**Background**

We supply own-label flying toys to a large toy manufacturer, which reopens our price every year. Its range lacks a palm-sized quadcopter with a propeller guard for children's first indoor flights. We need one whose cost can keep falling and whose bought parts have several sources.

**Goals**

- Hover for 6 minutes on a charge, drawing 9 W at 3.7 V nominal.
- Lift at least 1.5 times its own weight.
- Bump a wall at 1 m/s without a blade touching anything.
- Survive repeated 1 m falls onto a hard floor.
- Show its outline in a dim room, seen from below.
- Let a child get it flying again within 2 minutes of a flat battery, by hand, with a force of at most 15 N and no way to connect anything wrongly. The bare cell may be reached only with a tool.
- Stop when switched off by hand or when the radio signal is lost.

**Constraints**

- 100,000 craft a year.
- Factory cost at most 6.50 US dollars, without handset and charging lead.
- At most 150 x 150 mm in plan and 50 mm high.
- Take-off mass 40 g.
- Dry indoor use.
- Must work with our 2.4 GHz handset at 30 m.
- Must charge from our USB lead: 4.2 V, 0.3 A, two 1 mm pins at 2.0 mm pitch, in a keyed shroud 5 x 3.2 mm outside and 3.3 mm deep.
- Must meet EN 71-1 and EN IEC 62115.

**Design reasoning**

**Four rotors inside a 150 mm square**

Flight loads are tiny and falls are not. I first add up the mass, because everything hangs on it. Motors, cell, connectors, switch and lights weigh 20.5 g before any screw or moulding. With thin mouldings, board and leads I reach about 46 g, not 40. I carry 46 g through the sums. A 1 m fall then brings 0.046 x 9.81 x 1 = 0.45 J. If the craft stops over 5 mm, that is a mean 90 N, or 200 times gravity.

Bigger rotors hover on less power, so I try the largest that fit. With 9 mm a side for guard and tip gap, and 5 mm between neighbours, 150 mm allows about 63 mm blades. For the same lift and blade shape, torque grows with diameter. My 49 mm propeller needs an estimated 0.74 mN m at 29,000 rpm, so a 63 mm one needs 0.74 x 63/49 = 0.95 mN m. A 7 mm coreless motor is rated at 0.9. The larger rotor would need bigger, heavier motors, or gears, shafts and bearings four times over; mass and price rule these out. I take 49 mm blades straight on the motor shafts, with the axes on a 67 mm square.

The motor runs 46,000 rpm free and gives 2.9 mN m at stall, so at 29,000 rpm it offers 2.9 x (1 - 29/46) = 1.07 mN m. That leaves something for losses in leads and transistors. Its own sleeve bearings carry the 19 g of lift per rotor. Brushless motors would last longer, but each needs a three-phase controller; a brushed one needs a transistor and a diode. The price decides for brushed, and I accept brush wear. Each motor has a plug, so it can be replaced.

Full throttle takes about 5.3 A. A common 300 mAh, 25C pouch gives 0.3 x 25 = 7.5 A. Four stalled motors would draw 14.8 A, against the cell's 15 A burst, so a shunt at each transistor will let the firmware, which isn't written yet, see a stall and cut it.

Diagonal rotors turn the same way. The clockwise blades and their two arms carry a raised dot, so that assembler and owner can match them.

**A guard that may bend but not reach a blade**

Four separate rings round the rotors would need about 780 mm of band. One closed, rounded square needs about 465 mm and also closes the gaps between rotors. I make it 134 mm across. The closest blade tip is 5.0 mm from its inner face, where the slightly bowed side passes a rotor. At the corners the rising struts come closer, about 2.5 mm below and outside the tips. The blades sweep heights of about 39.1 to 42.3 mm, and the outer wall spans 38.5 to 43.

A solid band 3.2 x 4.5 mm would weigh about 7.6 g. A channel with 0.85 mm walls, open downward, weighs about 4 g. It also houses the lighting: a flexible strip with 18 LEDs stands on edge inside. They face the inner wall, and their light leaves through the open underside. The strip's two leads run up the hollow front left strut, where two pips hold them side by side.

At 1 m/s the craft carries 0.5 x 0.046 x 1² = 23 mJ. Absorbed over the 5 mm gap, that is 4.6 N on average and about 9 N at the end. I want a plastic that bends and returns, so guard and legs are PA6. Moulding the guard in one with the lower shell would save a tool, but one broken strut would then scrap the whole frame.

**A pack that a child can change**

A built-in cell with a charge socket would save two mouldings, four screws and a connector. It would also ground the craft for at least 0.3 Ah / 0.3 A = 1 hour after every full discharge. I pay for a removable pack, so that a charged spare can take over.

The cell sits in a screwed case under the belly. Rails on the case slide in from the tail, and lugs 9.0 mm across ride over the edges of a 7.0 mm track, so each side bears on 1.0 mm of floor. A 9.0 mm wall across the tail end cannot enter the track, which stops the pack going in backwards. Two sprung tongues click into the belly; I estimate 10 N to draw the pack. The socket's snout stands free at the front, so the same contacts take the flight board's header or the charging lead.

The pack's roof is open at the lead slot, at the 0.8 mm slits round the tongues and at the windows under the lugs. A pin through any of them could pierce a bare pouch and start a fire, so a 0.3 mm FR4 plate is stuck on the cell beneath them all, with 0.2 mm free at each side. In a case 0.4 mm shallower the leads would run only 0.2 mm above the cell; here they leave 0.6 mm, half of it for the plate. The plate weighs 0.4 g, which the 46 g include.

**Shells, leads and fourteen screws**

At this volume the shells, canopy and pack are injection-moulded ABS, the propellers PP. Walls are mostly 0.9 mm, with 1.1 mm in the pods, lower arms and pack lid, which take the knocks of landing. I shape every moulding for a plain two-plate tool without slides: holes and ribs run with the opening direction, and the pack's lugs are formed through windows in its roof. The legs, 400,000 a year, come from a four-cavity tool. The cell's foam pad is die-cut, the plate over the cell is routed from bare FR4, and the flight board is a reflowed FR4 board, with its connectors and switch soldered through holes.

Each motor is pushed between four ribs whose small beads crush by 0.1 mm, and stands on ledges with 1.9 mm below for its leads. A turret of the upper shell covers it with 0.4 mm to spare, so it cannot climb out. Pods and belly stay open for cooling, since the craft flies indoors.

Motor leads run inside the arms. At each screw boss two fences leave a 0.75 mm groove along either wall for the 0.7 mm wire. A 30 mm antenna wire, a quarter wave at 2.4 GHz, lies under the canopy.

All screws are 1.4 mm, in three lengths. One screw at each arm end passes through leg and lower shell into the guard, so three pieces share it.

The board goes into the lower shell first, then motors and plugs, then the guard with its lights, the legs, the upper shell, canopy and propellers. The pack is built aside and slides in last. For service, I pull the propellers and undo four arm screws; the upper shell lifts off with its canopy and bares motors and board.

**Against the brief**

- Size: met, 134 x 134 x 43 mm against 150 x 150 x 50; the upper rotor grilles, named below, have to fit in the 7 mm left.
- Mass: missed, about 46 g against 40. Motors and cell alone are 18 g of it. Saving 6 g would take nearly a quarter of the 46 - 20.5 = 25.5 g of mouldings, board, leads and screws, so I ask the buyer: may it weigh 46 g plus the grilles, latch and stiffening named below?
- Hover: to be tested with the grilles on, as their mass raises the draw. 9 W is 2.4 A, which would empty the cell in 7.4 minutes; six minutes uses 81% of it.
- Lift: to be tested. I estimate 76 g at 3.7 V, 1.65 times 46 g.
- Wall bump: to be tested. The guard is slender, and a hard knock beside a rotor, or at a corner with its 2.5 mm under the tips, can still push it into a blade. Before release I have to work out how far ring and struts bend in taking up the 23 mJ, and stiffen them where that exceeds the gap.
- Falls: to be tested. The legs alone give far less than 5 mm in a straight landing, so peaks can exceed 200 times gravity; the stress in legs, arms and screw bosses has to be worked out for them. The 12 g pack lets go at 10 / (0.012 x 9.81) = 85 times gravity, so a tail-first fall may throw it out. Even a 15 N pull would hold it only to 127 times gravity, so this stays open: the pack needs a latch that a child opens before pulling.
- Outline in the dark: to be tested.
- Pack change: tool-free and one way round, met; the 2 minutes, which need a charged spare pack, and the push and pull are to be tested against 15 N, the pull being about 10 N estimated. Recharging takes at least an hour, so a second pack must come with each craft and count in its cost. The cell comes out only after four screws, met; the 3.8 x 8 mm lead slot above it still has to pass the toy standards' probes, and the plate beneath it has to be tested with a pin pushed through slot, slits and windows.
- Stopping: the slide switch under the belly cuts the motor supply, met, though its lever stands only 0.8 mm out and takes a fingernail; if a child can't work it, the switch needs a longer lever. Stopping on a lost signal rests on firmware still to be written, to be tested.
- Charging lead: the shroud's depth fits, with 3.5 mm of snout clear of the rails for its 3.3 mm. Its inside and key, which the brief doesn't size, have to be checked against the buyer's drawing. The lead's body behind it is to be tested: it lies over the pack, whose roof is 3.1 mm below the socket's axis.
- Handset at 30 m: to be tested.
- Toy standards: missed, and otherwise to be tested. The guard shields the blades from the side only; from above and below they are open. A child's finger can reach them at full speed, so each rotor needs a grille above and below; the mass and lost lift have to be worked out, with only 76 / 1.5 - 46 = 4.7 g in hand for all the grilles, the pack's latch and any stiffening of the guard. The model that follows doesn't have the grilles yet, and mustn't be released without them.
- Volume: the moulded, die-cut, routed and reflowed pieces suit 100,000 craft and 200,000 packs a year; tool output is to be tested.
- Cost: not costed, so the 6.50 dollars aren't shown; bought parts, mouldings, assembly and both packs have to be priced, and second sources named. Direct drive, brushed motors, tools without slides, shared screws and common motor and cell sizes serve it, and the last also help in the yearly price talks.

design.py (build123d, millimetres) builds the pieces and their assembly, and ends with product, the parts list, where each made piece names the folder of its shop programs. Its other words: bodies: what moves as one, the first standing still; joins: how the copies of a body hold; joints: a tree, each at 0 in the pose drawn; holds_by: the pair that keeps a setting, or hand, or load; flexible: thin and springy; followers: pushed along until they touch; cables: drawn only; order: each copy with the way it comes from, and how far; show: about six seconds of the product at work; comes_out: pulls right out; limbs: a latch, tab or flap that bends as part of its piece; yearly: how many are made in a year; spec: the ratings, loads, sizes and flows of such a product; drives: what moves each axis; balances: it walks, flies, swims or balances. Part 1 of 2:

FILE: design.py
"""Mini quadcopter with a lit propeller guard. The nose is +y; the feet stand on z = 0."""

import functools
import math

from build123d import *


# ---- Mouldings in general
WALL = 0.9
STOUT_WALL = 1.1  # the pods, the lower arms and the lid, which take the knocks of landing
DRAFT = 1.0
PLAY = 0.1
CRUSH, BEAD_D = 0.1, 0.5  # a crush bead stands this far into the steel that it grips, and is flattened by it
CORNERS = {"front right": 45, "front left": 135, "rear left": 225, "rear right": 315}
HANDS = {"front right": 1, "front left": -1, "rear left": 1, "rear right": -1}  # +1 turns anticlockwise, seen from above
BLADE_ANGLES = {"front right": 79, "front left": -52, "rear left": -37, "rear right": 44}
MOTOR_SPACING = 67
MOTOR_R = MOTOR_SPACING / math.sqrt(2)  # sizes that end in _R are distances from the centre, along an arm

# ---- Heights above the floor
PACK_Z = 6.1
PACK_SEAM_Z = 9.1
BELLY_Z = 18
ARM_Z = 22.5
SEAM_Z = 26.5
ARM_TOP_Z = 29.2
DECK_Z = 31.5
GUARD_Z = 38.5
BLADE_Z = 40.7

# ---- Tapping screws 1.4 with cross-recessed pan heads
SCREW_D, HEAD_D, HEAD_H = 1.4, 2.7, 1.15
SHORT_SCREW, MIDDLE_SCREW, LONG_SCREW = 4, 5, 6
PILOT_D, CLEAR_D, WELL_D, BOSS_D = 1.1, 1.6, 2.9, 3.0
TIP_ROOM = 0.6

# ---- Body: a quarter of each outline, from the +x axis to the +y axis
RIM_EIGHTH = [(23.6, 0), (23, 5.2), (21.6, 9.8), (21, 13.6), (21.9, 17), (23, 20.2)]
RIM = RIM_EIGHTH + [(22.5, 22.5)] + [(y, x) for x, y in reversed(RIM_EIGHTH)]
BELLY = [(16, 0), (16, 4), (16, 8), (16, 11.5), (16, 14.5), (16, 17), (15.5, 19), (13.8, 19.9), (11.8, 20), (9.6, 20), (7, 20), (3.7, 20), (0, 20)]
DECK_D = 41
DECK = [(DECK_D / 2 * x / math.hypot(x, y), DECK_D / 2 * y / math.hypot(x, y)) for x, y in RIM]
BILGE_FULLNESS, SHOULDER_FULLNESS = 6, 4  # how quickly the skin turns from the flat into the side
RAMP_R, RAMP_ANGLE = 26.2, 38  # facet from the belly up to each arm
VENTS = [(14.4, 14.8, 2.3), (13.6, 10, 1.9)]  # x, y, diameter; in each quarter
NOSE_W, NOSE_Y, NOSE_Z = 9.6, 24.3, 23.5
SILL_W, SILL_Y = 26, -21.7

# ---- Joint of the two shells
LAP_H, LAP_IN, LAP_TO_R = 0.7, 0.5, 41.4  # the lower shell's lip: height, distance from the outer face, end on each arm
PIN_R, PIN_ASIDE, PIN_D, PIN_L = 18.6, 7.2, 1.4, 2.6  # one pin on each side of the body
PIN_PRESS, PIN_POST_D, PIN_FLOOR_Z = 0.08, 2.7, 20.5  # it is so much larger than the flats of its hexagon socket

# ---- Arms and pods
ARM_W, ARM_START_R, STUB_R, ARM_EDGE = 7, 24, 59.5, 0.9
ARM_SCREW_R, LEG_SCREW_R = 40, 56.2
ARM_SEAT_Z = ARM_Z + 1.2
POD_D, POD_DRAFT, POD_EDGE = 10.6, 2, 0.6
POD_RIM_D = POD_D + 2 * (SEAM_Z - BELLY_Z) * math.tan(math.radians(POD_DRAFT))
POD_SLOT_W, POD_SLOT_FROM, POD_SLOT_H = 1.8, 3.1, 2.2
DIMPLE_D, DIMPLE_DEPTH = 2.4, 0.3
POD_RIB_TOP_Z, LEDGE_D = 25.4, 5.6
POD_LUG_W, POD_LUG_OUT = 2.4, 0.35
WIRE_D, CELL_WIRE_D = 0.7, 1.3  # over the insulation: AWG 28 to motors and lights, AWG 24 to the cell
FENCE_W, FENCE_TOP_Z = ARM_W - 2 * (STOUT_WALL + WIRE_D + PLAY / 2), SEAM_Z + 0.8
MARK_D, MARK_H, ARM_MARK_R, BLADE_MARK_R = 1.4, 0.3, 36, 10  # a raised dot on the clockwise arms and blades

# ---- Coreless motor, size 716, over its brush cap
MOTOR_D, MOTOR_L, SHAFT_D, SHAFT_OUT, MOTOR_NOSE_D = 7, 16.5, 1, 4.5, 2.5
MOTOR_Z = 21
MOTOR_TOP_Z = MOTOR_Z + MOTOR_L
MOTOR_SEAT_D = MOTOR_D + PLAY
TURRET_BORE, TURRET_HOLE, TURRET_DRAFT = MOTOR_D + 2 * PLAY, 4, 0.6
TURRET_ROOM = 0.4  # over the can, for its length and the scatter of both shells

# ---- Guard
GUARD_W, GUARD_CORNER, GUARD_BOW = 134, 31, 700  # across, corner radius, radius of each side
GUARD_H, GUARD_T, GUARD_WALL, GUARD_STEP = 4.5, 3.2, 0.85, 1  # the inner wall is shorter than the outer by the step
STRUT_W, STRUT_H, STRUT_ROOF = 5.2, 3, 1.2
STRUT = [(58.6, 26.5), (65.2, 29.7), (71.8, 33.9), (77.9, GUARD_Z + GUARD_STEP)]  # lower edge: distance from the centre, height
PIP_R, PIP_GAP = 68.5, 2 * WIRE_D
STRIP_W, STRIP_T, STRIP_GAP = 2.7, 0.2, 9  # flexible LED strip, and the gap between its ends
STRIP_Z = GUARD_Z + GUARD_H - GUARD_WALL - PLAY - STRIP_W
STRIP_RIB, STRIP_BARB, STRIP_RAMP = 0.5, 0.18, 1  # what a rib and a barb stand into the channel, and the rib's lead-in
LED_COUNT, LED_SIZE = 18, (3, 0.8, 1.4)  # chip size 3014

# ---- Legs
LEG_W, FOOT_W, LEG_CROWN = 6.4, 5.6, 0.9
KNEE_T, FOOT_T, LEG_RIM, LEG_SECTIONS = 2.6, 1.1, 1.2, 10  # thickness at the knee and at the foot
LEG_KNEE, LEG_KNEE_ANGLE, LEG_SHIN, LEG_SHIN_ANGLE = 11, 65, 45, 23  # two arcs along the back: radius, angle
LEG_START_R, LEG_START_Z = 51.8, 22.3
LEG_PAD_R, LEG_SEAT_Z = 58.8, 20.8

# ---- Propeller: radius, width in plan
BLADE = [(1, 2.2), (3.5, 3.8), (6.5, 5.7), (10, 7.1), (13.5, 7.8), (17, 7.6), (20, 6.7), (22.2, 5.3), (23.6, 3.7), (24.3, 2.2), (24.5, 1.2)]
BLADE_PITCH, BLADE_STEEPEST = 20, 30  # advance a turn, and the limit of the blade angle at the root
BLADE_T, TIP_T, BLADE_EDGE, BLADE_CAMBER = 0.9, 0.55, 0.3, 0.04  # thickness of blade, tip and trailing edge
TAPER_R = 20  # inside this the blade is no thinner, so that it fills
AEROFOIL = [(0.03, 0.6), (0.12, 0.92), (0.3, 1), (0.6, 0.97), (0.82, 0.72), (1, 0)]  # share of the chord from the nose, share of the thickness
HUB_D, HUB_BELOW, HUB_ABOVE, HUB_BORE = 3.2, 2.3, 2, SHAFT_D + PLAY

# ---- Canopy
CANOPY_D, CANOPY_SKIRT, CANOPY_H = 38, 1.2, 7
HATCH_D = 34.4
HOOK_W, BARB, BARB_LAND, BARB_LEAD = 4, 0.6, 0.4, 1.2
CATCH_Z = 25
CREST_Z = CATCH_Z - 2 * PLAY  # a square ledge; the canopy comes off with the upper shell, and its hooks are then freed from below

# ---- Battery pack
PACK_W, PACK_L, PACK_Y, PACK_CORNER = 22, 41.6, -0.5, 1.4
PACK_TOP_Z = BELLY_Z - 0.2
LID_T = 1.3
GROOVES, GROOVE_PITCH, GROOVE_W, GROOVE_L, GROOVE_DEPTH = 12, 1.65, 1.25, 39, 0.4
GROOVE_FLANK = 35
BAR_W, BAR_Y, BARRED = 0.3, 18.3, 4  # a bar crosses each end of the middle grooves
EAR_X, EAR_Y, EAR_D, EAR_H = 12.4, 13, 4, 4.6
PACK_SEAT_Z = PACK_Z + 1.1
EAR_WELL = 0.3
LIP_H, LIP_L = 1, 2.2
CELL_T, CELL_W, CELL_L, CELL_BOARD_L, CELL_Y = 7, 18, 27.5, 4.5, 2.8  # pouch cell 701830
PAD_W, PAD_L, PAD_T, PAD_CORNER = 16, 24, 0.5, 2
COVER_W, COVER_T, COVER_CORNER, COVER_NOTCH_W = 19.6, 0.3, 0.8, 10  # it nearly fills the case's width, so no pin gets past
CELL_Z = PACK_Z + LID_T + PAD_T

# ---- Power connector of battery and motors: 2.0 pitch, 1 mm pins in a shroud; two cut corners key it
POWER_PITCH, POWER_PIN, POWER_HOLE, POWER_AXIS = 2, 1, 1.25, 1.8  # the last: from the board to the pins' axis
SHROUD_W, SHROUD_H, SHROUD_DEPTH, HEADER_BACK = 5, 3.2, 3.3, 2
SNOUT_W, SNOUT_H, SNOUT_L, SNOUT_KEY = 4, 2.2, 4.5, 0.6
GRIP_W, GRIP_H, GRIP_L = 4.6, 3, 3
SNOUT_FROM = HEADER_BACK / 2 + PLAY  # from the header's legs to the face of its mate
SLEEVE_D = POWER_PIN - 0.02  # the split sleeves spring open over the pins

# ---- Rails, detents and connector between pack and belly
RAIL_X, RAIL_FROM_Y, RAIL_TO_Y, RAIL_NOSE = GRIP_W / 2 + PLAY + WALL, -20.6, 10, 0.4
CHEEK_TOP_Z = PACK_TOP_Z + 3
GRIP_Y = RAIL_TO_Y - WALL - PLAY  # the socket's shoulder
HEADER_Y = GRIP_Y + SNOUT_L + SNOUT_FROM
LUG_OUT, LUG_L, LUG_T, LUG_YS, LUG_Z = 1.2, 4, 1.2, (-11, 5), BELLY_Z + WALL + PLAY
LUG_RAMP, FLOOR_RAMP, LEAD_IN = 0.6, 0.4, 30  # rise of the ramp under each lug and of that on the floor; the lugs' angle
TRACK_X, MOUTH_X = RAIL_X + 0.2, RAIL_X + LUG_OUT + 0.3
MOUTH_Y, MOUTH_TOP_Z, FUNNEL_L = -17, 22.7, 3
TONGUE_X, TONGUE_W, TONGUE_T, TONGUE_ROOT_Y, TONGUE_TIP_Y, TONGUE_SLIT = 7.6, 3, 1.8, -18.5, -5.2, 0.8
DETENT_H, DETENT_L, DETENT_HOLD, DETENT_LEAD = 0.9, 2.9, 45, 30  # its flanks: the one that holds, the one that leads in
LEAD_HOLE_W, LEAD_HOLE_Y, LEAD_HOLE_L = 3.8, 0.5, 8  # the socket passes it edgewise

# ---- Flight board and what stands on it
BOARD_W, BOARD_T, BOARD_CORNER_R, BOARD_Z = 33, 0.8, 21.3, 22.7
BOARD_TOP_Z = BOARD_Z + BOARD_T
POST_X, POST_Y, PEG_D, PEG_H = 14, 6.3, 1.4, 1.4
BOARD_SCREWS, BOARD_PEGS = [(POST_X, POST_Y), (-POST_X, -POST_Y)], [(POST_X, -POST_Y), (-POST_X, POST_Y)]
SOCKET_R, LIGHT_SOCKET = 15.5, (-5.6, 11.8)
SOCKET_W, SOCKET_H, SOCKET_BACK, SOCKET_FRONT, SOCKET_PITCH, SOCKET_HOLE = 4.25, 3.5, 1.05, 4.45, 1.25, 0.5  # PicoBlade 53048, for the lights
PLUG_W, PLUG_H, PLUG_IN, PLUG_OUT = 3.25, 2.5, 3, 1
ANTENNA_PAD, ANTENNA_HOLE = (14.8, 0.6), 0.5

# ---- Slide switch
SWITCH_X, SWITCH_SLOT = -14.3, (3, 5)
SWITCH_L, SWITCH_W, SWITCH_H, SWITCH_PITCH, SWITCH_HOLE = 8.5, 3.7, 3.5, 2.5, 0.9
LEVER_L, LEVER_W, LEVER_OUT, LEVER_TRAVEL = 2, 1.5, 2, 2
SWITCH_PAD_X, SWITCH_PAD_L = -17.7, 11

ON_FLOOR = (Align.CENTER, Align.CENTER, Align.MIN)
HANGING = (Align.CENTER, Align.CENTER, Align.MAX)


def level(z):
    return Plane.XY.offset(z)


def lean(height, angle=DRAFT):
    return height * math.tan(math.radians(angle))


def four_arms():
    return PolarLocations(0, 4, CORNERS["front right"])


def on_arm(corner, r=0, z=0):
    """The place at r along an arm, with x pointing outward."""
    return Rot(0, 0, CORNERS[corner]) * Pos(r, 0, z)


def motor_sockets(z=0):
    return [on_arm(corner, SOCKET_R, z) for corner in CORNERS]


def light_socket(z=0):
    return Location((*LIGHT_SOCKET, z), (0, 0, 90))


def pin_places(z):
    return [Rot(0, 0, 90 * k) * Pos(PIN_R, -PIN_ASIDE, z) for k in range(4)]


# ======================================================================== skins


def body_outline(flat, share, inset, z):
    """A closed curve that lies share of the way from a flat's edge to the rim, set in by inset."""
    quarter = [Vector(a).add((Vector(b) - Vector(a)) * share) for a, b in zip(flat, RIM)]
    half = quarter + [Vector(-p.X, p.Y) for p in quarter[-2:0:-1]]
    ring = half + [-p for p in half]
    inward = [(after - before).normalized().rotate(Axis.Z, 90) for before, after in zip(ring[-1:] + ring, ring[1:] + ring[:1])]
    points = [p + way * inset + Vector(0, 0, z) for p, way in zip(ring, inward)]
    return Face(Wire(Edge.make_spline(points, periodic=True, parameters=list(range(len(points) + 1)))))


def body_loft(flat, flat_z, fullness, inset):
    """The central body between a flat and the seam. With an inset it is the room inside, and runs past the seam."""
    way, depth, rows = math.copysign(1, SEAM_Z - flat_z), abs(SEAM_Z - flat_z), 10
    sections = []
    for k in range(rows + 1):
        t = (k / rows) ** 1.5
        rise = depth * t + inset * ((1 - t) ** (fullness / 3) + t**3 / 2)
        sections.append(body_outline(flat, 1 - (1 - t) ** fullness, inset + lean(depth - rise), flat_z + way * rise))
    with BuildPart() as body:
        loft(sections)
    return body.part


def arm_bar(to_r, face_z, inset):
    """One arm along x, drafted from the seam to its rounded face."""
    way, past = math.copysign(1, face_z - SEAM_Z), inset / 2
    with BuildPart() as bar:
        with BuildSketch(level(SEAM_Z - way * past)):
            with Locations((ARM_START_R, 0)):
                Rectangle(to_r - ARM_START_R - inset, ARM_W - 2 * inset, align=(Align.MIN, Align.CENTER))
        extrude(amount=face_z - SEAM_Z + way * (past - inset), taper=DRAFT)
        face = bar.faces().sort_by(Axis.Z)[-1 if way > 0 else 0]
        fillet(face.edges().filter_by(Axis.X), max(ARM_EDGE - inset, 0.3))
    return bar.part


@functools.cache
def lower_skin(inset=0):
    """Belly, arms and pods below the seam as one solid; with an inset, the room inside."""
    stout = inset * STOUT_WALL / WALL
    with BuildPart() as pod:
        with BuildSketch(level(BELLY_Z + stout)):
            with Locations((MOTOR_R, 0)):
                Circle(POD_D / 2 - stout + lean(stout, POD_DRAFT))
        extrude(amount=SEAM_Z - BELLY_Z - stout / 2, taper=-POD_DRAFT)
        fillet(pod.edges().sort_by(Axis.Z)[0], max(POD_EDGE - inset, 0.25))
    belly, arm = body_loft(BELLY, BELLY_Z, BILGE_FULLNESS, inset), arm_bar(STUB_R, ARM_Z, stout)
    with BuildPart() as skin:
        add(belly)
        for z in (BELLY_Z - 1, SEAM_Z + 1):
            side = 2 * (RAMP_R + lean(z - BELLY_Z, RAMP_ANGLE) - inset / math.cos(math.radians(RAMP_ANGLE)))
            with BuildSketch(level(z)):
                Rectangle(side, side, rotation=45)
        loft(ruled=True, mode=Mode.INTERSECT)
        with four_arms():
            add(arm)
            add(pod.part)
    return skin.part


@functools.cache
def upper_skin(inset=0):
    """Deck, arms and motor turrets above the seam as one solid; with an inset, the room inside."""
    foot_z, step_z, top_z = SEAM_Z - inset / 2, ARM_TOP_Z + 0.4 - inset, MOTOR_TOP_Z + TURRET_ROOM + WALL - inset
    skirt, tower = POD_RIM_D / 2 - inset, TURRET_BORE / 2 + WALL - inset
    with BuildPart() as turret:
        with BuildSketch(Plane.XZ) as half:
            Polygon((0, foot_z), (skirt, foot_z), (skirt - lean(step_z - foot_z), step_z), (tower + lean(top_z - step_z, TURRET_DRAFT), step_z + 0.8), (tower, top_z), (0, top_z), align=None)
            fillet(half.vertices().group_by(Axis.Y)[-1].sort_by(Axis.X)[-1], WALL + 0.3 - inset)
        revolve(axis=Axis.Z)
    deck, arm = body_loft(DECK, DECK_Z, SHOULDER_FULLNESS, inset), arm_bar(MOTOR_R, ARM_TOP_Z, inset)
    with BuildPart() as skin:
        add(deck)
        with four_arms():
            add(arm)
        with PolarLocations(MOTOR_R, 4, CORNERS["front right"]):
            add(turret.part)
    return skin.part


# ======================================================================== shells


@functools.cache
def lower_windows():
    """The slots of the pods and the mouth for the battery rails; they run round an edge of the shell."""
    with BuildPart() as windows:
        with BuildSketch(level(BELLY_Z - 1)):
            with PolarLocations(MOTOR_R, 4, CORNERS["front right"]):
                with PolarLocations(POD_SLOT_FROM, 4):
                    Rectangle(POD_D / 2, POD_SLOT_W + 0.1, align=(Align.MIN, Align.CENTER))
        extrude(amount=POD_SLOT_H + 1, taper=DRAFT)
        with BuildSketch(level(BELLY_Z - 1)):
            with Locations((0, MOUTH_Y)):
                Rectangle(2 * MOUTH_X + 2 * lean(MOUTH_TOP_Z - BELLY_Z + 1), 10, align=(Align.CENTER, Align.MAX))
        extrude(amount=MOUTH_TOP_Z - BELLY_Z + 1, taper=DRAFT)
    return windows.part


def motor_seat():
    """Four ribs round a motor's can, each with a ledge, a lead-in and a crush bead."""
    floor_z, wall_r, grip = BELLY_Z + WALL / 2, POD_D / 2 - WALL / 2, POD_RIB_TOP_Z - MOTOR_Z - 1.4
    with BuildPart() as seat:
        with BuildSketch(level(floor_z)):
            with PolarLocations(LEDGE_D / 2, 4, 45):
                Rectangle(wall_r - LEDGE_D / 2 + 0.15, WALL + 0.2, align=(Align.MIN, Align.CENTER))
        extrude(amount=POD_RIB_TOP_Z - floor_z, taper=DRAFT * 0.6)
        with BuildSketch(Plane.XZ):
            Polygon((0, MOTOR_Z), (MOTOR_SEAT_D / 2, MOTOR_Z), (MOTOR_SEAT_D / 2, POD_RIB_TOP_Z - 0.8), (MOTOR_SEAT_D / 2 + 0.5, POD_RIB_TOP_Z + 0.2), (0, POD_RIB_TOP_Z + 0.2), align=None)
        revolve(axis=Axis.Z, mode=Mode.SUBTRACT)
        with Locations((0, 0, MOTOR_Z)), PolarLocations(MOTOR_D / 2 - CRUSH + BEAD_D / 2, 4, 45):
            Cylinder(BEAD_D / 2, grip, align=ON_FLOOR)
            with Locations((0, 0, grip)):
                Cone(BEAD_D / 2, BEAD_D / 8, 0.6, align=ON_FLOOR)
    return seat.part


def nose_tab(to_z):
    """The tab that marks the nose, from the seam to to_z."""
    with BuildPart() as tab:
        with BuildSketch(level(SEAM_Z)):
            with Locations((0, NOSE_Y)):
                RectangleRounded(NOSE_W, 1.7, 0.3, align=(Align.CENTER, Align.MAX))
        extrude(amount=to_z - SEAM_Z, taper=DRAFT)
    return tab.part


def seam_plan(inset, arm_inset, to_r):
    """Body and arms as far as to_r at the seam, set in from their outer faces."""
    body = body_outline(BELLY, 1, inset, 0)
    with BuildSketch() as plan:
        add(body)
        with PolarLocations(ARM_START_R, 4, CORNERS["front right"]):
            Rectangle(to_r - ARM_START_R, ARM_W - 2 * arm_inset, align=(Align.MIN, Align.CENTER))
    return plan.sketch


def lap_lip():
    """The lip that stands on the inner half of the lower shell's rim."""
    outer, inner = seam_plan(LAP_IN, LAP_IN, LAP_TO_R), seam_plan(WALL - 0.02, STOUT_WALL - 0.02, MOTOR_R)
    with BuildPart() as lip:
        with BuildSketch(level(SEAM_Z)):
            add(outer)
            add(inner, mode=Mode.SUBTRACT)
        extrude(amount=LAP_H)
    return lip.part


@functools.cache
def lap_rebate():
    """The room for that lip in the upper shell's rim."""
    plan = seam_plan(LAP_IN - 0.08, LAP_IN - 0.08, LAP_TO_R + 2 * PLAY)
    with BuildPart() as rebate:
        with BuildSketch(level(SEAM_Z - 1)):
            add(plan)
        extrude(amount=1 + LAP_H + PLAY)
    return rebate.part


def wire_fences():
    """Two ribs across an arm, one each side of the screw boss. They pilot the boss and keep the leads in a snug groove along each wall."""
    with BuildPart() as fences:
        with BuildSketch(level(ARM_Z + WALL)):
            with Locations((ARM_SCREW_R, 0)), GridLocations(BOSS_D + WALL + PLAY, 0, 2, 1):
                Rectangle(WALL + PLAY, FENCE_W)
        extrude(amount=FENCE_TOP_Z - ARM_Z - WALL, taper=DRAFT * 0.6)
        chamfer(fences.edges().group_by(Axis.Z)[-1], 0.3)
    return fences.part


def make_lower_shell():
    skin, room, seat, nose, windows = lower_skin(), lower_skin(WALL), motor_seat(), nose_tab(NOSE_Z), lower_windows()
    lip, fences = lap_lip(), wire_fences()
    floor_z = BELLY_Z + WALL
    with BuildPart() as posts:  # for the upper shell's pins
        with Locations(*pin_places(floor_z - 0.4)):
            Cone(PIN_POST_D / 2 + lean(SEAM_Z - floor_z), PIN_POST_D / 2, SEAM_Z - floor_z + 0.4, align=ON_FLOOR)
        add(lower_skin(WALL * 0.55), mode=Mode.INTERSECT)
    with BuildPart() as shell:
        add(skin)
        add(nose)
        # Pad round the switch, and the sill under which the pack enters
        with BuildSketch(level(BELLY_Z)):
            with Locations((SWITCH_PAD_X, 0)):
                RectangleRounded(4, SWITCH_PAD_L, 0.4, align=(Align.MIN, Align.CENTER))
            with Locations((0, SILL_Y)):
                RectangleRounded(SILL_W, 4, 0.5, align=(Align.CENTER, Align.MIN))
        extrude(amount=1.5)
        with BuildSketch(level(BELLY_Z + 1.5)):
            with Locations((0, SILL_Y)):
                RectangleRounded(SILL_W, 4, 0.5, align=(Align.CENTER, Align.MIN))
        extrude(amount=SEAM_Z - BELLY_Z - 1.5, taper=-DRAFT)
        add(room, mode=Mode.SUBTRACT)
        with BuildSketch(level(floor_z)):  # the floor stays flat under the switch
            with Locations((SWITCH_X, 0)):
                RectangleRounded(SWITCH_W + 0.5, SWITCH_L + 0.5, 0.3)
        extrude(amount=WALL, taper=-DRAFT, mode=Mode.SUBTRACT)
        # Motor seats, and the pads that the arm screws pull on
        with PolarLocations(MOTOR_R, 4, CORNERS["front right"]):
            add(seat)
        with BuildSketch(level(ARM_Z + WALL / 2)):
            with PolarLocations(ARM_SCREW_R, 4, CORNERS["front right"]):
                Rectangle(WELL_D + 2 * WALL, ARM_W - WALL)
        extrude(amount=ARM_SEAT_Z - ARM_Z + WALL / 2, taper=DRAFT)
        with four_arms():
            add(fences)
        # The lip round the rim, and four posts whose sockets grip the upper shell's pins
        add(lip)
        add(posts.part)
        with BuildSketch(*pin_places(SEAM_Z)):
            RegularPolygon((PIN_D - PIN_PRESS) / 2, 6, major_radius=False)
        extrude(amount=-PIN_L - 2 * PLAY, mode=Mode.SUBTRACT)
        with Locations(*pin_places(SEAM_Z)):
            Cone(PIN_D / 4, PIN_D / 2 + 0.3, 0.7, align=HANGING, mode=Mode.SUBTRACT)
            Cone(PILOT_D / 2, PILOT_D / 2 + lean(SEAM_Z - PIN_FLOOR_Z), SEAM_Z - PIN_FLOOR_Z, align=HANGING, mode=Mode.SUBTRACT)
        # Two cheeks stiffen each stub and locate the guard's boss
        with BuildSketch(level(ARM_Z + WALL)):
            with PolarLocations(MOTOR_R + MOTOR_D / 2 + 0.4, 4, CORNERS["front right"]), GridLocations(0, BOSS_D + 0.2 + STOUT_WALL, 1, 2):
                Rectangle(STUB_R - MOTOR_R - MOTOR_D / 2 - STOUT_WALL, STOUT_WALL, align=(Align.MIN, Align.CENTER))
        extrude(amount=SEAM_Z - ARM_Z - WALL, taper=DRAFT)
        # Posts of the flight board: two take screws, two carry pegs
        with BuildSketch(level(floor_z)):
            with Locations(*BOARD_SCREWS, *BOARD_PEGS):
                Circle(BOSS_D / 2 + lean(BOARD_Z - floor_z))
        extrude(amount=BOARD_Z - floor_z, taper=DRAFT)
        with Locations(*[(x, y, BOARD_Z) for x, y in BOARD_PEGS]):
            Cylinder(PEG_D / 2, PEG_H - 0.3, align=ON_FLOOR)
            with Locations((0, 0, PEG_H - 0.3)):
                Cone(PEG_D / 2, PEG_D / 2 - 0.3, 0.3, align=ON_FLOOR)
        with Locations(*[(x, y, BOARD_Z) for x, y in BOARD_SCREWS]):
            CounterSinkHole(PILOT_D / 2, SCREW_D / 2 + PLAY, SHORT_SCREW - BOARD_T + TIP_ROOM, 90)
        # Screw holes from below, and the dimple under each motor
        with Locations(Plane((0, 0, ARM_Z), z_dir=(0, 0, -1))):
            with PolarLocations(ARM_SCREW_R, 4, CORNERS["front right"]):
                CounterBoreHole(CLEAR_D / 2, WELL_D / 2, ARM_SEAT_Z - ARM_Z, 3)
            with PolarLocations(LEG_SCREW_R, 4, CORNERS["front right"]):
                Hole(CLEAR_D / 2, 2)
        with Locations((0, 0, BELLY_Z)):
            with PolarLocations(MOTOR_R, 4, CORNERS["front right"]):
                Cone(DIMPLE_D / 2, DIMPLE_D / 4, DIMPLE_DEPTH, align=ON_FLOOR, mode=Mode.SUBTRACT)
        # Openings of the belly
        with BuildSketch(level(BELLY_Z - 1)):
            for x, y, d in VENTS:
                with GridLocations(2 * x, 2 * y, 2, 2):
                    Circle(d / 2)
            with Locations((SWITCH_X, 0)):
                Rectangle(*SWITCH_SLOT)
            with Locations((0, TONGUE_TIP_Y - DETENT_L + lean(BELLY_Z - PACK_TOP_Z, 90 - DETENT_HOLD))), GridLocations(2 * TONGUE_X, 0, 2, 1):  # the detents drop in here
                Rectangle(TONGUE_W + 0.8, DETENT_L, align=(Align.CENTER, Align.MIN))
        extrude(amount=WALL + 1.6, mode=Mode.SUBTRACT)
        # Track of the pack's rails: the mouth funnels into it, and there the floor rises to meet the lugs
        with BuildSketch(level(BELLY_Z - 1)):
            Polygon((0, MOUTH_Y - 1), (MOUTH_X, MOUTH_Y - 1), (MOUTH_X, MOUTH_Y), (TRACK_X, MOUTH_Y + FUNNEL_L), (TRACK_X, RAIL_TO_Y), (0, RAIL_TO_Y), align=None)
            mirror(about=Plane.YZ)
        extrude(amount=WALL + 1.6, mode=Mode.SUBTRACT)
        with BuildSketch(Plane.YZ):
            Polygon((MOUTH_Y, floor_z - FLOOR_RAMP), (MOUTH_Y + FUNNEL_L, floor_z), (MOUTH_Y + FUNNEL_L, floor_z + 1), (MOUTH_Y, floor_z + 1), align=None)
        extrude(amount=MOUTH_X, both=True, mode=Mode.SUBTRACT)
        add(windows, mode=Mode.SUBTRACT)
    return shell.part


@functools.cache
def light_notches():
    """The way for the light leads through the outer side of each motor skirt."""
    with BuildPart() as notches:
        with BuildSketch(level(SEAM_Z - 1)):
            with PolarLocations(MOTOR_R + POD_RIM_D / 2, 4, CORNERS["front right"]):
                Rectangle(4, ARM_W - 2 * WALL)
        extrude(amount=ARM_TOP_Z - WALL - SEAM_Z + 1, taper=DRAFT)
    return notches.part


def make_upper_shell():
    skin, room, nose, notches, rebate = upper_skin(), upper_skin(WALL), nose_tab(SEAM_Z + 1.8), light_notches(), lap_rebate()
    boss_z, hook_r = ARM_SEAT_Z + WALL, CANOPY_D / 2 + lean(DECK_Z - CATCH_Z) + PLAY
    with BuildPart() as shell:
        add(skin)
        add(nose)
        with BuildSketch(level(SEAM_Z)):  # a lug on each side of each skirt
            with PolarLocations(MOTOR_R, 4, CORNERS["front right"]):
                Rectangle(POD_LUG_W, POD_RIM_D + 2 * POD_LUG_OUT)
        extrude(amount=ARM_TOP_Z - SEAM_Z, taper=DRAFT)
        add(room, mode=Mode.SUBTRACT)
        add(notches, mode=Mode.SUBTRACT)
        add(rebate, mode=Mode.SUBTRACT)
        # Four pins press into the lower shell; they shut the body's seam and hold the shell while it is screwed
        with Locations(*pin_places(SEAM_Z)):
            Cone(PIN_D / 2, PIN_D / 2 + lean(DECK_Z - SEAM_Z, 2 * DRAFT), DECK_Z - WALL / 2 - SEAM_Z, align=ON_FLOOR)
            Cylinder(PIN_D / 2, PIN_L - 0.4, align=HANGING)
            with Locations((0, 0, 0.4 - PIN_L)):
                Cone(PIN_D / 2 - 0.3, PIN_D / 2, 0.4, align=HANGING)
        with Locations(*[on_arm(corner, ARM_MARK_R, ARM_TOP_Z) for corner in CORNERS if HANDS[corner] < 0]):
            Cone(MARK_D / 2, MARK_D / 3, MARK_H, align=ON_FLOOR)
        # Bosses of the arm screws
        with BuildSketch(level(boss_z)):
            with PolarLocations(ARM_SCREW_R, 4, CORNERS["front right"]):
                Circle(BOSS_D / 2 - 0.1)
        extrude(amount=ARM_TOP_Z - WALL / 2 - boss_z, taper=-DRAFT)
        with Locations(Plane((0, 0, boss_z), z_dir=(0, 0, -1))):
            with PolarLocations(ARM_SCREW_R, 4, CORNERS["front right"]):
                CounterSinkHole(PILOT_D / 2, SCREW_D / 2 + PLAY, SHORT_SCREW - WALL + TIP_ROOM, 90)
        # Hatch, and the four walls that the canopy's hooks catch under
        with BuildSketch(level(CATCH_Z)):
            with PolarLocations(hook_r, 4):
                Rectangle(WALL, HOOK_W + 0.6, align=(Align.MIN, Align.CENTER))
        extrude(amount=DECK_Z - WALL / 2 - CATCH_Z, taper=-DRAFT * 0.6)
        with BuildSketch(level(DECK_Z - WALL)):
            Circle(HATCH_D / 2)
            with PolarLocations(hook_r - 0.05, 4):
                Rectangle(4, HOOK_W + 0.4, align=(Align.MAX, Align.CENTER))
        extrude(amount=2, mode=Mode.SUBTRACT)
        with Locations((0, 0, MOTOR_TOP_Z)):
            with PolarLocations(MOTOR_R, 4, CORNERS["front right"]):
                Cylinder(TURRET_HOLE / 2, 2, align=ON_FLOOR, mode=Mode.SUBTRACT)
    return shell.part


def canopy_dome(inset=0):
    """The dome with its skirt carried on down to the hooks' tips; with an inset, the room inside."""
    r, tip_z, knee_z = CANOPY_D / 2 - inset, CREST_Z - BARB_LAND - BARB_LEAD - inset, DECK_Z + CANOPY_SKIRT
    with BuildPart() as dome:
        with BuildSketch(Plane.XZ):
            with BuildLine():
                wall = Polyline((0, DECK_Z + CANOPY_H - inset), (0, tip_z), (r + lean(DECK_Z - tip_z), tip_z), (r - lean(CANOPY_SKIRT), knee_z))
                bend = JernArc(wall @ 1, wall % 1, 3.5 - inset, 58)
                TangentArc(wall @ 0, bend @ 1, tangent=(1, 0))
            make_face()
        revolve(axis=Axis.Z)
    return dome.part


def make_canopy():
    dome, room = canopy_dome(), canopy_dome(WALL)
    r, tip_z = CANOPY_D / 2 + lean(DECK_Z - CATCH_Z), CREST_Z - BARB_LAND - BARB_LEAD
    with BuildPart() as canopy:
        add(dome)
        with BuildSketch(Plane.XZ):
            Polygon((r - WALL / 2, CREST_Z), (r + BARB, CREST_Z), (r + BARB, CREST_Z - BARB_LAND), (r - WALL / 4, tip_z), (r - WALL / 2, tip_z), align=None)
        revolve(axis=Axis.Z)
        add(room, mode=Mode.SUBTRACT)
        # Below the deck only the four hooks remain
        with BuildSketch(level(DECK_Z)):
            with PolarLocations(0, 4):
                with Locations((HOOK_W / 2, HOOK_W / 2)):
                    Rectangle(CANOPY_D / 2, CANOPY_D / 2, align=Align.MIN)
        extrude(amount=tip_z - 1 - DECK_Z, taper=-DRAFT, mode=Mode.SUBTRACT)
    return canopy.part


# ======================================================================== guard and legs


def guard_outline(inset):
    """The guard in plan: four bowed sides and four round corners, set in by inset."""
    back, reach = GUARD_BOW - GUARD_W / 2, GUARD_BOW - GUARD_CORNER
    centre = (math.sqrt(2 * reach**2 - back**2) - back) / 2
    join = Vector(centre, centre) + Vector(centre + back, centre).normalized() * (GUARD_CORNER - inset)
    with BuildLine() as quarter:
        ThreePointArc((join.X, -join.Y), (GUARD_W / 2 - inset, 0), join)
        RadiusArc(join, (join.Y, join.X), inset - GUARD_CORNER)
    return Wire([edge.rotate(Axis.Z, 90 * k) for k in range(4) for edge in quarter.edges()])


def guard_band(outer, inner, top_z, bottom_z, draft):
    """A closed band between two insets at top_z, which narrows downward by draft."""
    shift = lean(top_z - bottom_z, draft)
    with BuildPart() as band:
        for inset, way, mode in ((outer, 1, Mode.ADD), (inner, -1, Mode.SUBTRACT)):
            loft([Pos(Z=top_z) * Face(guard_outline(inset)), Pos(Z=bottom_z) * Face(guard_outline(inset + way * shift))], ruled=True, mode=mode)
    return band.part


def strut_bar(stations, width, low, high, draft, edge):
    """A bar along x through stations, from low to high above them, narrowing downward by draft."""
    with BuildPart() as bar:
        for r, z in stations:
            with BuildSketch(Plane.YZ.offset(r)) as section:
                foot = width / 2 - lean(high - low, draft)
                Polygon((-foot, z + low), (foot, z + low), (width / 2, z + high), (-width / 2, z + high), align=None)
                fillet(section.vertices().group_by(Axis.Y)[-1], edge)
        loft()
    return bar.part


def guard_corner():
    """One strut along x with the cap at its root, solid, and the channel to be cut from it."""
    inner_r = MOTOR_R + POD_RIM_D / 2 - 1.5
    strut = strut_bar(STRUT, STRUT_W, 0, STRUT_H, DRAFT, 0.4)
    run = [(r + 0.6 * (k == len(STRUT) - 1) - 0.6 * (k == 0), z + 0.5 * (k == len(STRUT) - 1) - 0.2 * (k == 0)) for k, (r, z) in enumerate(STRUT)]
    groove = strut_bar(run, STRUT_W - 2 * WALL, -1, STRUT_H - STRUT_ROOF, -DRAFT, 0.25)
    with BuildPart() as solid:
        with BuildSketch(level(SEAM_Z)):
            with Locations((inner_r, 0)):
                Rectangle(STUB_R - inner_r, ARM_W, align=(Align.MIN, Align.CENTER))
        extrude(amount=ARM_TOP_Z - SEAM_Z, taper=DRAFT)
        fillet(solid.faces().sort_by(Axis.Z)[-1].edges().filter_by(Axis.X), ARM_EDGE)
        with Locations((MOTOR_R, 0, SEAM_Z)):
            Cylinder(POD_RIM_D / 2 + 0.2, ARM_TOP_Z - SEAM_Z, align=ON_FLOOR, mode=Mode.SUBTRACT)
        add(strut)
    with BuildPart() as channel:
        add(groove)
        with BuildSketch(level(SEAM_Z)):
            with Locations((inner_r - 1, 0)):
                Rectangle(STUB_R - WALL - inner_r + 1, ARM_W - 2 * WALL, align=(Align.MIN, Align.CENTER))
        extrude(amount=ARM_TOP_Z - WALL - SEAM_Z, taper=DRAFT)
        with BuildSketch(level(SEAM_Z)):  # two pips pinch the pair of leads and take a pull off the strip
            with Locations((PIP_R, 0)), GridLocations(0, PIP_GAP + 2, 1, 2):
                Rectangle(WALL, 2)
        extrude(amount=GUARD_Z - SEAM_Z, mode=Mode.SUBTRACT)
    return solid.part, channel.part


def channel_places(inset, shift, z):
    """LED_COUNT places round the guard, shift pitches on from the front left corner, with y pointing inward."""
    track = guard_outline(inset)
    first = track.param_at_point(track.closest_points(on_arm("front left", GUARD_W).position)[0])
    shares = [(first + (k + shift) / LED_COUNT) % 1 for k in range(LED_COUNT)]
    return [Plane(track @ s + Vector(0, 0, z), x_dir=track % s, z_dir=(0, 0, 1)).location for s in shares]


def strip_keepers():
    """A rib for the inner wall, whose ramp steers the strip outward, and a barb for the outer wall, behind which the strip springs."""
    depth, ledge = GUARD_H - WALL / 2 - GUARD_STEP, STRIP_Z - PLAY - GUARD_Z
    with BuildPart() as rib:
        with BuildSketch(Plane.YZ):
            Polygon((0.2, 0), (-STRIP_RIB, STRIP_RAMP), (-STRIP_RIB - lean(depth), depth), (0.2, depth), align=None)
        extrude(amount=WALL / 2, both=True)
    with BuildPart() as barb:
        with BuildSketch(Plane.YZ):
            Polygon((-0.2, 0), (STRIP_BARB, ledge - 0.25), (STRIP_BARB, ledge - 0.1), (-0.2, ledge + 0.1), align=None)
        extrude(amount=WALL, both=True)
    return rib.part, barb.part


def make_guard():
    top_z, floor_z = GUARD_Z + GUARD_H, ARM_Z + STOUT_WALL
    ring = guard_band(0, GUARD_T, top_z, GUARD_Z, DRAFT)
    ring_channel = guard_band(GUARD_WALL, GUARD_T - GUARD_WALL, top_z - GUARD_WALL, GUARD_Z - 0.5, -DRAFT)
    step = guard_band(GUARD_T / 2, GUARD_T + 1, GUARD_Z + GUARD_STEP, GUARD_Z - 0.5, 0)
    (strut, strut_channel), (rib, barb) = guard_corner(), strip_keepers()
    ribs, barbs = channel_places(GUARD_T - GUARD_WALL, 0.72, GUARD_Z + GUARD_STEP), channel_places(GUARD_WALL, 0.28, GUARD_Z)
    with BuildPart() as guard:
        add(ring)
        fillet(guard.edges().group_by(Axis.Z)[-1], 0.4)
        add(step, mode=Mode.SUBTRACT)
        with four_arms():
            add(strut)
        add(ring_channel, mode=Mode.SUBTRACT)
        with four_arms():
            add(strut_channel, mode=Mode.SUBTRACT)
        with Locations(*ribs):
            add(rib)
        with Locations(*barbs):
            add(barb)
        # Bosses of the leg screws, which stand on the floor of each stub
        with BuildSketch(level(floor_z)):
            with PolarLocations(LEG_SCREW_R, 4, CORNERS["front right"]):
                Circle(BOSS_D / 2 - 0.1)
        extrude(amount=ARM_TOP_Z - WALL / 2 - floor_z, taper=-DRAFT)
        with Locations(Plane((0, 0, floor_z), z_dir=(0, 0, -1))):
            with PolarLocations(LEG_SCREW_R, 4, CORNERS["front right"]):
                CounterSinkHole(PILOT_D / 2, SCREW_D / 2 + PLAY, ARM_TOP_Z - WALL - floor_z, 90)
    return guard.part


def leg_spine():
    """The middle of a leg's back, from the pod to below the foot."""
    with BuildLine(Plane.XZ) as spine:
        knee = JernArc((LEG_START_R, LEG_START_Z), (1, 0), LEG_KNEE, -LEG_KNEE_ANGLE)
        JernArc(knee @ 1, knee % 1, LEG_SHIN, -LEG_SHIN_ANGLE)
    return spine.wire()


def leg_thickness(share):
    """At a share of the way along the spine: even round the knee, then thinning to the foot."""
    return min(KNEE_T, FOOT_T + (KNEE_T - FOOT_T) * (1 - share) / 0.7)


def leg_bar(width, crown, rim, hollow=False):
    """A crowned bar along the spine: the leg's body under its back, or the hollow of its inner face."""
    spine = leg_spine()
    with BuildPart() as bar:
        for share in (k / LEG_SECTIONS for k in range(LEG_SECTIONS + 1)):
            drop, depth = leg_thickness(share) if hollow else 0, leg_thickness(share) + rim
            with BuildSketch(Plane(spine @ share, x_dir=(0, 1, 0), z_dir=spine % share)):
                with BuildLine():
                    arc = ThreePointArc((-width / 2, -drop - crown), (0, -drop), (width / 2, -drop - crown))
                    Polyline(arc @ 1, (width / 2, -depth), (-width / 2, -depth), arc @ 0)
                make_face()
        loft()
    return bar.part


def leg_front():
    """The leg seen from the end of its arm: it narrows to a round foot."""
    with BuildPart() as front:
        with BuildSketch(Plane.YZ.offset(MOTOR_R)):
            with BuildLine():
                sides = Polyline((FOOT_W / 2, FOOT_W / 2), (LEG_W / 2, ARM_Z), (-LEG_W / 2, ARM_Z), (-FOOT_W / 2, FOOT_W / 2))
                ThreePointArc(sides @ 1, (0, 0), sides @ 0)
            make_face()
        extrude(amount=GUARD_W / 4)
    return front.part


def leg_back():
    """All under the leg's crowned back and the pad that lies on the stub, wider than the leg."""
    back = leg_bar(LEG_W + 1, LEG_CROWN, LEG_RIM)
    with BuildPart() as part:
        add(back)
        with BuildSketch(Plane.XZ):
            Polygon((LEG_START_R, ARM_Z), (LEG_PAD_R, ARM_Z), (LEG_PAD_R + 0.2, ARM_Z - 4.6), (LEG_SCREW_R, ARM_Z - 2.6), (LEG_START_R, ARM_Z - 1.6), align=None)
        extrude(amount=LEG_W / 2 + 0.5, both=True)
    return part.part


def make_leg():
    back, front, hollow = leg_back(), leg_front(), leg_bar(FOOT_W - 0.4, LEG_RIM + PLAY, 2 * LEG_RIM, hollow=True)
    with BuildPart() as leg:
        add(back)
        add(front, mode=Mode.INTERSECT)
        add(hollow, mode=Mode.SUBTRACT)
        with Locations((MOTOR_R, 0, 0)):  # the root hugs the pod, so the leg cannot turn
            Cylinder(POD_D / 2 + lean(ARM_Z - BELLY_Z, POD_DRAFT) + PLAY, ARM_Z, align=ON_FLOOR, mode=Mode.SUBTRACT)
        with Locations(Plane((LEG_SCREW_R, 0, BELLY_Z - 2), z_dir=(0, 0, -1))):
            CounterBoreHole(CLEAR_D / 2, WELL_D / 2 + 0.25, LEG_SEAT_Z - BELLY_Z + 2, ARM_Z)
    return leg.part


# ======================================================================== propellers


def blade_slope(r):
    return min(BLADE_PITCH / (2 * math.pi * r), lean(1, BLADE_STEEPEST))


def blade_thickness(r):
    """Even to TAPER_R, then thinning to the tip."""
    return BLADE_T + (TIP_T - BLADE_T) * (max(r - TAPER_R, 0) / (BLADE[-1][0] - TAPER_R)) ** 2


def blade_skin(r, width, side):
    """Points of one face of the aerofoil, from the nose to the trailing edge; side is 1 above and -1 below."""
    points = [(width / 2, blade_slope(r) * width / 2)]
    for share, fullness in AEROFOIL:
        y, edge = width * (0.5 - share), BLADE_EDGE * share
        middle = blade_slope(r) * y + 4 * BLADE_CAMBER * width * share * (1 - share)
        points.append((y, middle + side * (edge + (blade_thickness(r) - edge) * fullness) / 2))
    return points


@functools.cache
def bare_propeller():
    """Turns anticlockwise, seen from above. The origin lies on the axis, in the plane of the blades."""
    with BuildPart() as blade:
        for r, width in BLADE:
            above, below = blade_skin(r, width, 1), blade_skin(r, width, -1)
            with BuildSketch(Plane.YZ.offset(r)):
                with BuildLine():
                    for way, points in ((1, above), (-1, below)):
                        tail = Vector(points[-1]) - Vector(points[-2])
                        add(Edge.make_spline(points, [Vector(0, way * blade_thickness(r) / 4), tail], parameters=list(range(len(points))), scale=False))
                    Line(above[-1], below[-1])
                make_face()
        loft()
    floor_z = MOTOR_TOP_Z + SHAFT_OUT - BLADE_Z
    with BuildPart() as propeller:
        with BuildSketch(Plane.XZ) as half:
            Polygon((0, -HUB_BELOW), (HUB_D / 2 - lean(HUB_BELOW), -HUB_BELOW), (HUB_D / 2, 0), (HUB_D / 2 - lean(HUB_ABOVE), HUB_ABOVE), (0, HUB_ABOVE), align=None)
            fillet(half.vertices().group_by(Axis.Y)[-1].sort_by(Axis.X)[-1], 0.5)
        revolve(axis=Axis.Z)
        with PolarLocations(0, 2):
            add(blade.part)
        with BuildSketch(level(-HUB_BELOW)):  # three crush beads grip the 1 mm motor shaft
            Circle(HUB_BORE / 2)
            with PolarLocations(SHAFT_D / 2 - CRUSH + BEAD_D / 2, 3):
                Circle(BEAD_D / 2, mode=Mode.SUBTRACT)
        extrude(amount=HUB_BELOW + floor_z, mode=Mode.SUBTRACT)
        with Locations((0, 0, -HUB_BELOW)):
            Cone(HUB_BORE / 2 + 0.2, HUB_BORE / 4, 0.6, align=ON_FLOOR, mode=Mode.SUBTRACT)
    return propeller.part


def make_propeller_a():
    """Turns anticlockwise."""
    return bare_propeller()


def make_propeller_b():
    """Turns clockwise; each blade carries the dot that its two arms have."""
    other_hand, crest_z = bare_propeller(), BLADE_CAMBER * dict(BLADE)[BLADE_MARK_R] + blade_thickness(BLADE_MARK_R) / 2
    with BuildPart() as propeller:
        add(other_hand)
        mirror(about=Plane.XZ, mode=Mode.REPLACE)
        with Locations((0, 0, crest_z + MARK_H)), PolarLocations(BLADE_MARK_R, 2):
            Cone(MARK_D / 2, MARK_D / 3, MARK_H + 0.45, align=HANGING)
    return propeller.part


# ======================================================================== battery pack


def pack_plan(inset=0):
    with BuildSketch() as plan:
        with Locations((0, PACK_Y)):
            RectangleRounded(PACK_W - 2 * inset, PACK_L - 2 * inset, max(PACK_CORNER - inset, 0.3))
    return plan.sketch


def ear_plan():
    with BuildSketch() as plan:
        with Locations((0, PACK_Y)), GridLocations(0, 2 * EAR_Y, 1, 2):
            SlotCenterToCenter(2 * EAR_X, EAR_D)
    return plan.sketch


def ear_places(z):
    return [(x, PACK_Y + y, z) for x in (-EAR_X, EAR_X) for y in (-EAR_Y, EAR_Y)]


def make_battery_lid():
    floor_z, seam = PACK_Z + LID_T, Pos(Z=PACK_SEAM_Z)
    with BuildPart() as lid:
        extrude(seam * pack_plan(), amount=PACK_Z - PACK_SEAM_Z, taper=DRAFT)
        fillet(lid.edges().group_by(Axis.Z)[0], 0.3)
        extrude(seam * ear_plan(), amount=PACK_SEAT_Z - EAR_WELL - PACK_SEAM_Z, taper=DRAFT)
        extrude(seam * pack_plan(STOUT_WALL), amount=floor_z - PACK_SEAM_Z, taper=DRAFT, mode=Mode.SUBTRACT)
        # A lip in each corner locates the case
        with BuildSketch(level(floor_z)):
            add(pack_plan(WALL + PLAY))
            add(pack_plan(WALL + STOUT_WALL), mode=Mode.SUBTRACT)
            with Locations((0, PACK_Y)):
                Rectangle(PACK_W, PACK_L - 2 * (WALL + LIP_L), mode=Mode.SUBTRACT)
                Rectangle(PACK_W - 2 * (WALL + LIP_L), PACK_L, mode=Mode.SUBTRACT)
        extrude(amount=PACK_SEAM_Z + LIP_H - floor_z)
        with BuildSketch(level(PACK_Z)):
            with Locations((0, PACK_Y)):
                with GridLocations(GROOVE_PITCH, 0, GROOVES, 1):
                    Rectangle(GROOVE_W, GROOVE_L)
                with GridLocations(0, 2 * BAR_Y, 1, 2):
                    Rectangle(BARRED * GROOVE_PITCH, BAR_W, mode=Mode.SUBTRACT)
        extrude(amount=GROOVE_DEPTH, taper=GROOVE_FLANK, mode=Mode.SUBTRACT)
        with Locations(*[Plane(p, z_dir=(0, 0, -1)) for p in ear_places(PACK_Z)]):
            CounterBoreHole(CLEAR_D / 2, WELL_D / 2, PACK_SEAT_Z - PACK_Z, PACK_SEAM_Z - PACK_Z)
    return lid.part


@functools.cache
def lug_windows():
    """The windows under the four lugs, through which their undersides are formed, each with a ramp at its front."""
    low_z, run = PACK_TOP_Z - 2 * WALL, lean(LUG_RAMP, 90 - LEAD_IN)
    with BuildPart() as windows:
        with BuildSketch(Plane.YZ.offset(RAIL_X)):
            for front in (y + LUG_L / 2 for y in LUG_YS):
                Polygon((front - LUG_L, low_z), (front, low_z), (front, LUG_Z + LUG_RAMP), (front - run, LUG_Z), (front - LUG_L, LUG_Z), align=None)
        extrude(amount=LUG_OUT)
        mirror(about=Plane.YZ)
    return windows.part


def pack_rails():
    """Two rails with chamfered noses. At the front they cradle the socket and leave its snout free for header or charging lead;
    at the tail a wall, too wide for the track, keeps the pack from going in backwards."""
    back_y, gap, seat_z = GRIP_Y - GRIP_L - PLAY - WALL, RAIL_X - WALL, BOARD_Z - POWER_AXIS - GRIP_H / 2
    with BuildPart() as rails:
        with BuildSketch(Plane.YZ):
            Polygon((RAIL_FROM_Y, PACK_TOP_Z), (RAIL_TO_Y, PACK_TOP_Z), (RAIL_TO_Y, CHEEK_TOP_Z), (back_y, CHEEK_TOP_Z), (back_y - 1, LUG_Z + LUG_T), (RAIL_FROM_Y, LUG_Z + LUG_T), align=None)
        extrude(amount=RAIL_X, both=True)
        chamfer(rails.edges().filter_by(Axis.Z).group_by(Axis.Y)[-1], RAIL_NOSE)
        with Locations((0, back_y, PACK_TOP_Z)):
            Box(2 * gap, back_y - RAIL_FROM_Y, 4, align=(Align.CENTER, Align.MAX, Align.MIN), mode=Mode.SUBTRACT)
        with Locations((0, GRIP_Y - GRIP_L / 2, seat_z)):  # pocket for the socket's grip, with a lead-in
            Box(2 * gap, GRIP_L + 2 * PLAY, 4, align=ON_FLOOR, mode=Mode.SUBTRACT)
            with GridLocations(gap + STOUT_WALL / 2, 0, 2, 1):
                Box(gap - STOUT_WALL / 2, GRIP_L + 2 * PLAY, seat_z - PACK_TOP_Z, align=HANGING, mode=Mode.SUBTRACT)
        with BuildSketch(level(CHEEK_TOP_Z - 0.3)):
            with Locations((0, GRIP_Y - GRIP_L / 2)):
                Rectangle(2 * gap, GRIP_L + 2 * PLAY)
        extrude(amount=0.3, taper=-45, mode=Mode.SUBTRACT)
        with Locations((0, GRIP_Y, BOARD_Z - POWER_AXIS - SNOUT_H / 2 - PLAY / 2)):  # notches for snout and leads
            Box(SNOUT_W + PLAY, 3 * GRIP_L, 4, align=ON_FLOOR, mode=Mode.SUBTRACT)
        with Locations((0, RAIL_FROM_Y, PACK_TOP_Z)):
            Box(2 * (RAIL_X + LUG_OUT), STOUT_WALL, CHEEK_TOP_Z - PACK_TOP_Z, align=(Align.CENTER, Align.MIN, Align.MIN))
    return rails.part

def make_battery_case():
    seam, rails, windows, ceiling_z = Pos(Z=PACK_SEAM_Z), pack_rails(), lug_windows(), PACK_TOP_Z - WALL
    with BuildPart() as case:
        extrude(seam * pack_plan(), amount=PACK_TOP_Z - PACK_SEAM_Z, taper=DRAFT)
        fillet(case.edges().group_by(Axis.Z)[-1], 0.5)
        extrude(seam * ear_plan(), amount=EAR_H, taper=3 * DRAFT)
        extrude(seam * pack_plan(WALL), amount=PACK_TOP_Z - WALL - PACK_SEAM_Z, taper=DRAFT, mode=Mode.SUBTRACT)
        fillet(case.edges(Select.LAST).group_by(Axis.Z)[-1], WALL / 3)
        with Locations(*[Plane(p, z_dir=(0, 0, -1)) for p in ear_places(PACK_SEAM_Z)]):
            CounterSinkHole(PILOT_D / 2, SCREW_D / 2 + PLAY, PACK_SEAT_Z + MIDDLE_SCREW + TIP_ROOM - PACK_SEAM_Z, 90)
        add(rails)
        # Four lugs ride on the belly's floor; each has a lead-in at its front
        for y in LUG_YS:
            with BuildSketch(level(LUG_Z)):
                tip, front = RAIL_X + LUG_OUT, y + LUG_L / 2
                Polygon((RAIL_X, front - LUG_L), (tip, front - LUG_L), (tip, front - 0.5), (tip - 0.5, front), (RAIL_X, front), align=None)
                mirror(about=Plane.YZ)
            extrude(amount=LUG_T)
        add(windows, mode=Mode.SUBTRACT)
        # Two tapered tongues with a detent each. They point forward, so a pull on the pack bends them out of their windows
        heel_y = PACK_Y - PACK_L / 2 + WALL / 2
        for x in (-TONGUE_X, TONGUE_X):
            with BuildSketch(Plane.YZ.offset(x)):
                Polygon((heel_y, ceiling_z), (heel_y, PACK_TOP_Z - TONGUE_T), (TONGUE_ROOT_Y, PACK_TOP_Z - TONGUE_T), (TONGUE_TIP_Y, ceiling_z), align=None)
                with Locations((TONGUE_TIP_Y - DETENT_L, PACK_TOP_Z)):
                    Trapezoid(DETENT_L, DETENT_H, DETENT_HOLD, DETENT_LEAD, align=Align.MIN)
            extrude(amount=TONGUE_W / 2, both=True)
        # The slits that free them, and the hole for the cell's leads
        with BuildSketch(level(PACK_TOP_Z)):
            with Locations((-TONGUE_X, TONGUE_ROOT_Y), (TONGUE_X, TONGUE_ROOT_Y)):
                Rectangle(TONGUE_W + 2 * TONGUE_SLIT, TONGUE_TIP_Y - TONGUE_ROOT_Y + TONGUE_SLIT, align=(Align.CENTER, Align.MIN))
                Rectangle(TONGUE_W, TONGUE_TIP_Y - TONGUE_ROOT_Y, align=(Align.CENTER, Align.MIN), mode=Mode.SUBTRACT)
            with Locations((0, LEAD_HOLE_Y)):
                RectangleRounded(LEAD_HOLE_W, LEAD_HOLE_L, 0.5)
        extrude(amount=-TONGUE_T, mode=Mode.SUBTRACT)
    return case.part


def make_cell_pad():
    with BuildPart() as pad:
        with BuildSketch():
            RectangleRounded(PAD_W, PAD_L, PAD_CORNER)
        extrude(amount=PAD_T)
    return pad.part


def make_cell_cover():
    """A plate on the cell, under every opening of the roof; the cell's leads rise through the notch at its tail."""
    front_y, tail_y = CELL_Y + CELL_L / 2, TONGUE_ROOT_Y - 0.5
    with BuildPart() as cover:
        with BuildSketch():
            with Locations((0, front_y)):
                RectangleRounded(COVER_W, front_y - tail_y, COVER_CORNER, align=(Align.CENTER, Align.MAX))
            with Locations((0, CELL_Y - CELL_L / 2 - CELL_BOARD_L)):
                RectangleRounded(COVER_NOTCH_W, 10, COVER_CORNER, align=(Align.CENTER, Align.MAX), mode=Mode.SUBTRACT)
        extrude(amount=COVER_T)
    return cover.part


# ======================================================================== flight board


def board_outline():
    """A square with its corners cut off, where the motor sockets face the arms."""
    half, cut = BOARD_W / 2, BOARD_CORNER_R * math.sqrt(2) - BOARD_W / 2
    return [(half, -cut), (half, cut), (cut, half), (-cut, half), (-half, cut), (-half, -cut), (-cut, -half), (cut, -half)]


def make_flight_board():
    with BuildPart() as board:
        with BuildSketch():
            Polygon(*board_outline(), align=None)
            with Locations(*BOARD_SCREWS, *BOARD_PEGS):
                Circle(CLEAR_D / 2, mode=Mode.SUBTRACT)
            with Locations(*motor_sockets(), Location((0, HEADER_Y), 90)), GridLocations(0, POWER_PITCH, 1, 2):
                Circle(POWER_HOLE / 2, mode=Mode.SUBTRACT)
            with Locations(light_socket()), GridLocations(0, SOCKET_PITCH, 1, 2):
                Circle(SOCKET_HOLE / 2, mode=Mode.SUBTRACT)
            with Locations((SWITCH_X, 0)), GridLocations(0, SWITCH_PITCH, 1, 3):
                Circle(SWITCH_HOLE / 2, mode=Mode.SUBTRACT)
            with Locations(ANTENNA_PAD):
                Circle(ANTENNA_HOLE / 2, mode=Mode.SUBTRACT)
        extrude(amount=BOARD_T)
    return board.part


# ======================================================================== bought parts


def motor_can():
    with BuildPart() as can:
        Cylinder(MOTOR_D / 2, MOTOR_L, align=HANGING)
        fillet(can.edges().group_by(Axis.Z)[-1], 0.4)
        Cylinder(MOTOR_NOSE_D / 2, 0.5, align=ON_FLOOR)
        with Locations((0, 0, -MOTOR_L)):  # the brush cap lies inside the rim
            Cylinder(MOTOR_D / 2 - 0.5, 0.4, align=ON_FLOOR, mode=Mode.SUBTRACT)
        with Locations((0, 0, 0.5)):
            Hole(SHAFT_D / 2 + 0.03, MOTOR_L - 1.5)
    return can.part


def motor_shaft():
    with BuildPart() as shaft:
        with Locations((0, 0, SHAFT_OUT)):
            Cylinder(SHAFT_D / 2, SHAFT_OUT + MOTOR_L - 3, align=HANGING)
        chamfer(shaft.edges().group_by(Axis.Z)[-1], 0.1)
    return shaft.part


def make_motor_can():
    return motor_can()


def make_motor_can_b():
    return motor_can()


def make_motor_shaft():
    return motor_shaft()


def make_motor_shaft_b():
    return motor_shaft()


def tapping_screw(length):
    with BuildPart() as screw:
        with BuildSketch(Plane.XZ) as half:
            Polygon((0, -length), (0.15, -length), (SCREW_D / 2, 0.8 * SCREW_D - length), (SCREW_D / 2, 0), (HEAD_D / 2, 0), (HEAD_D / 2, HEAD_H), (0, HEAD_H), align=None)
            fillet(half.vertices().group_by(Axis.Y)[-1].sort_by(Axis.X)[-1], 0.5)
        revolve(axis=Axis.Z)
        for angle in (0, 90):  # cross recess
            with BuildSketch(Plane.XZ.rotated((0, 0, angle))):
                Polygon((-0.8, HEAD_H), (-0.25, 0.35), (0.25, 0.35), (0.8, HEAD_H), align=None)
            extrude(amount=0.19, both=True, mode=Mode.SUBTRACT)
    return screw.part


def make_short_screw():
    return tapping_screw(SHORT_SCREW)


def make_middle_screw():
    return tapping_screw(MIDDLE_SCREW)


def make_long_screw():
    return tapping_screw(LONG_SCREW)


def make_switch_body():
    with BuildPart() as body:
        Box(SWITCH_L - 0.4, SWITCH_W - 0.4, SWITCH_H, align=ON_FLOOR)
        with Locations((0, 0, SWITCH_H)):
            Box(SWITCH_L, SWITCH_W, SWITCH_H - 0.8, align=HANGING)
            Box(LEVER_L + LEVER_TRAVEL + 0.2, LEVER_W + 0.2, 1, align=HANGING, mode=Mode.SUBTRACT)
        with GridLocations(SWITCH_PITCH, 0, 3, 1):
            Box(0.6, 0.4, 3.2, align=HANGING)
    return body.part
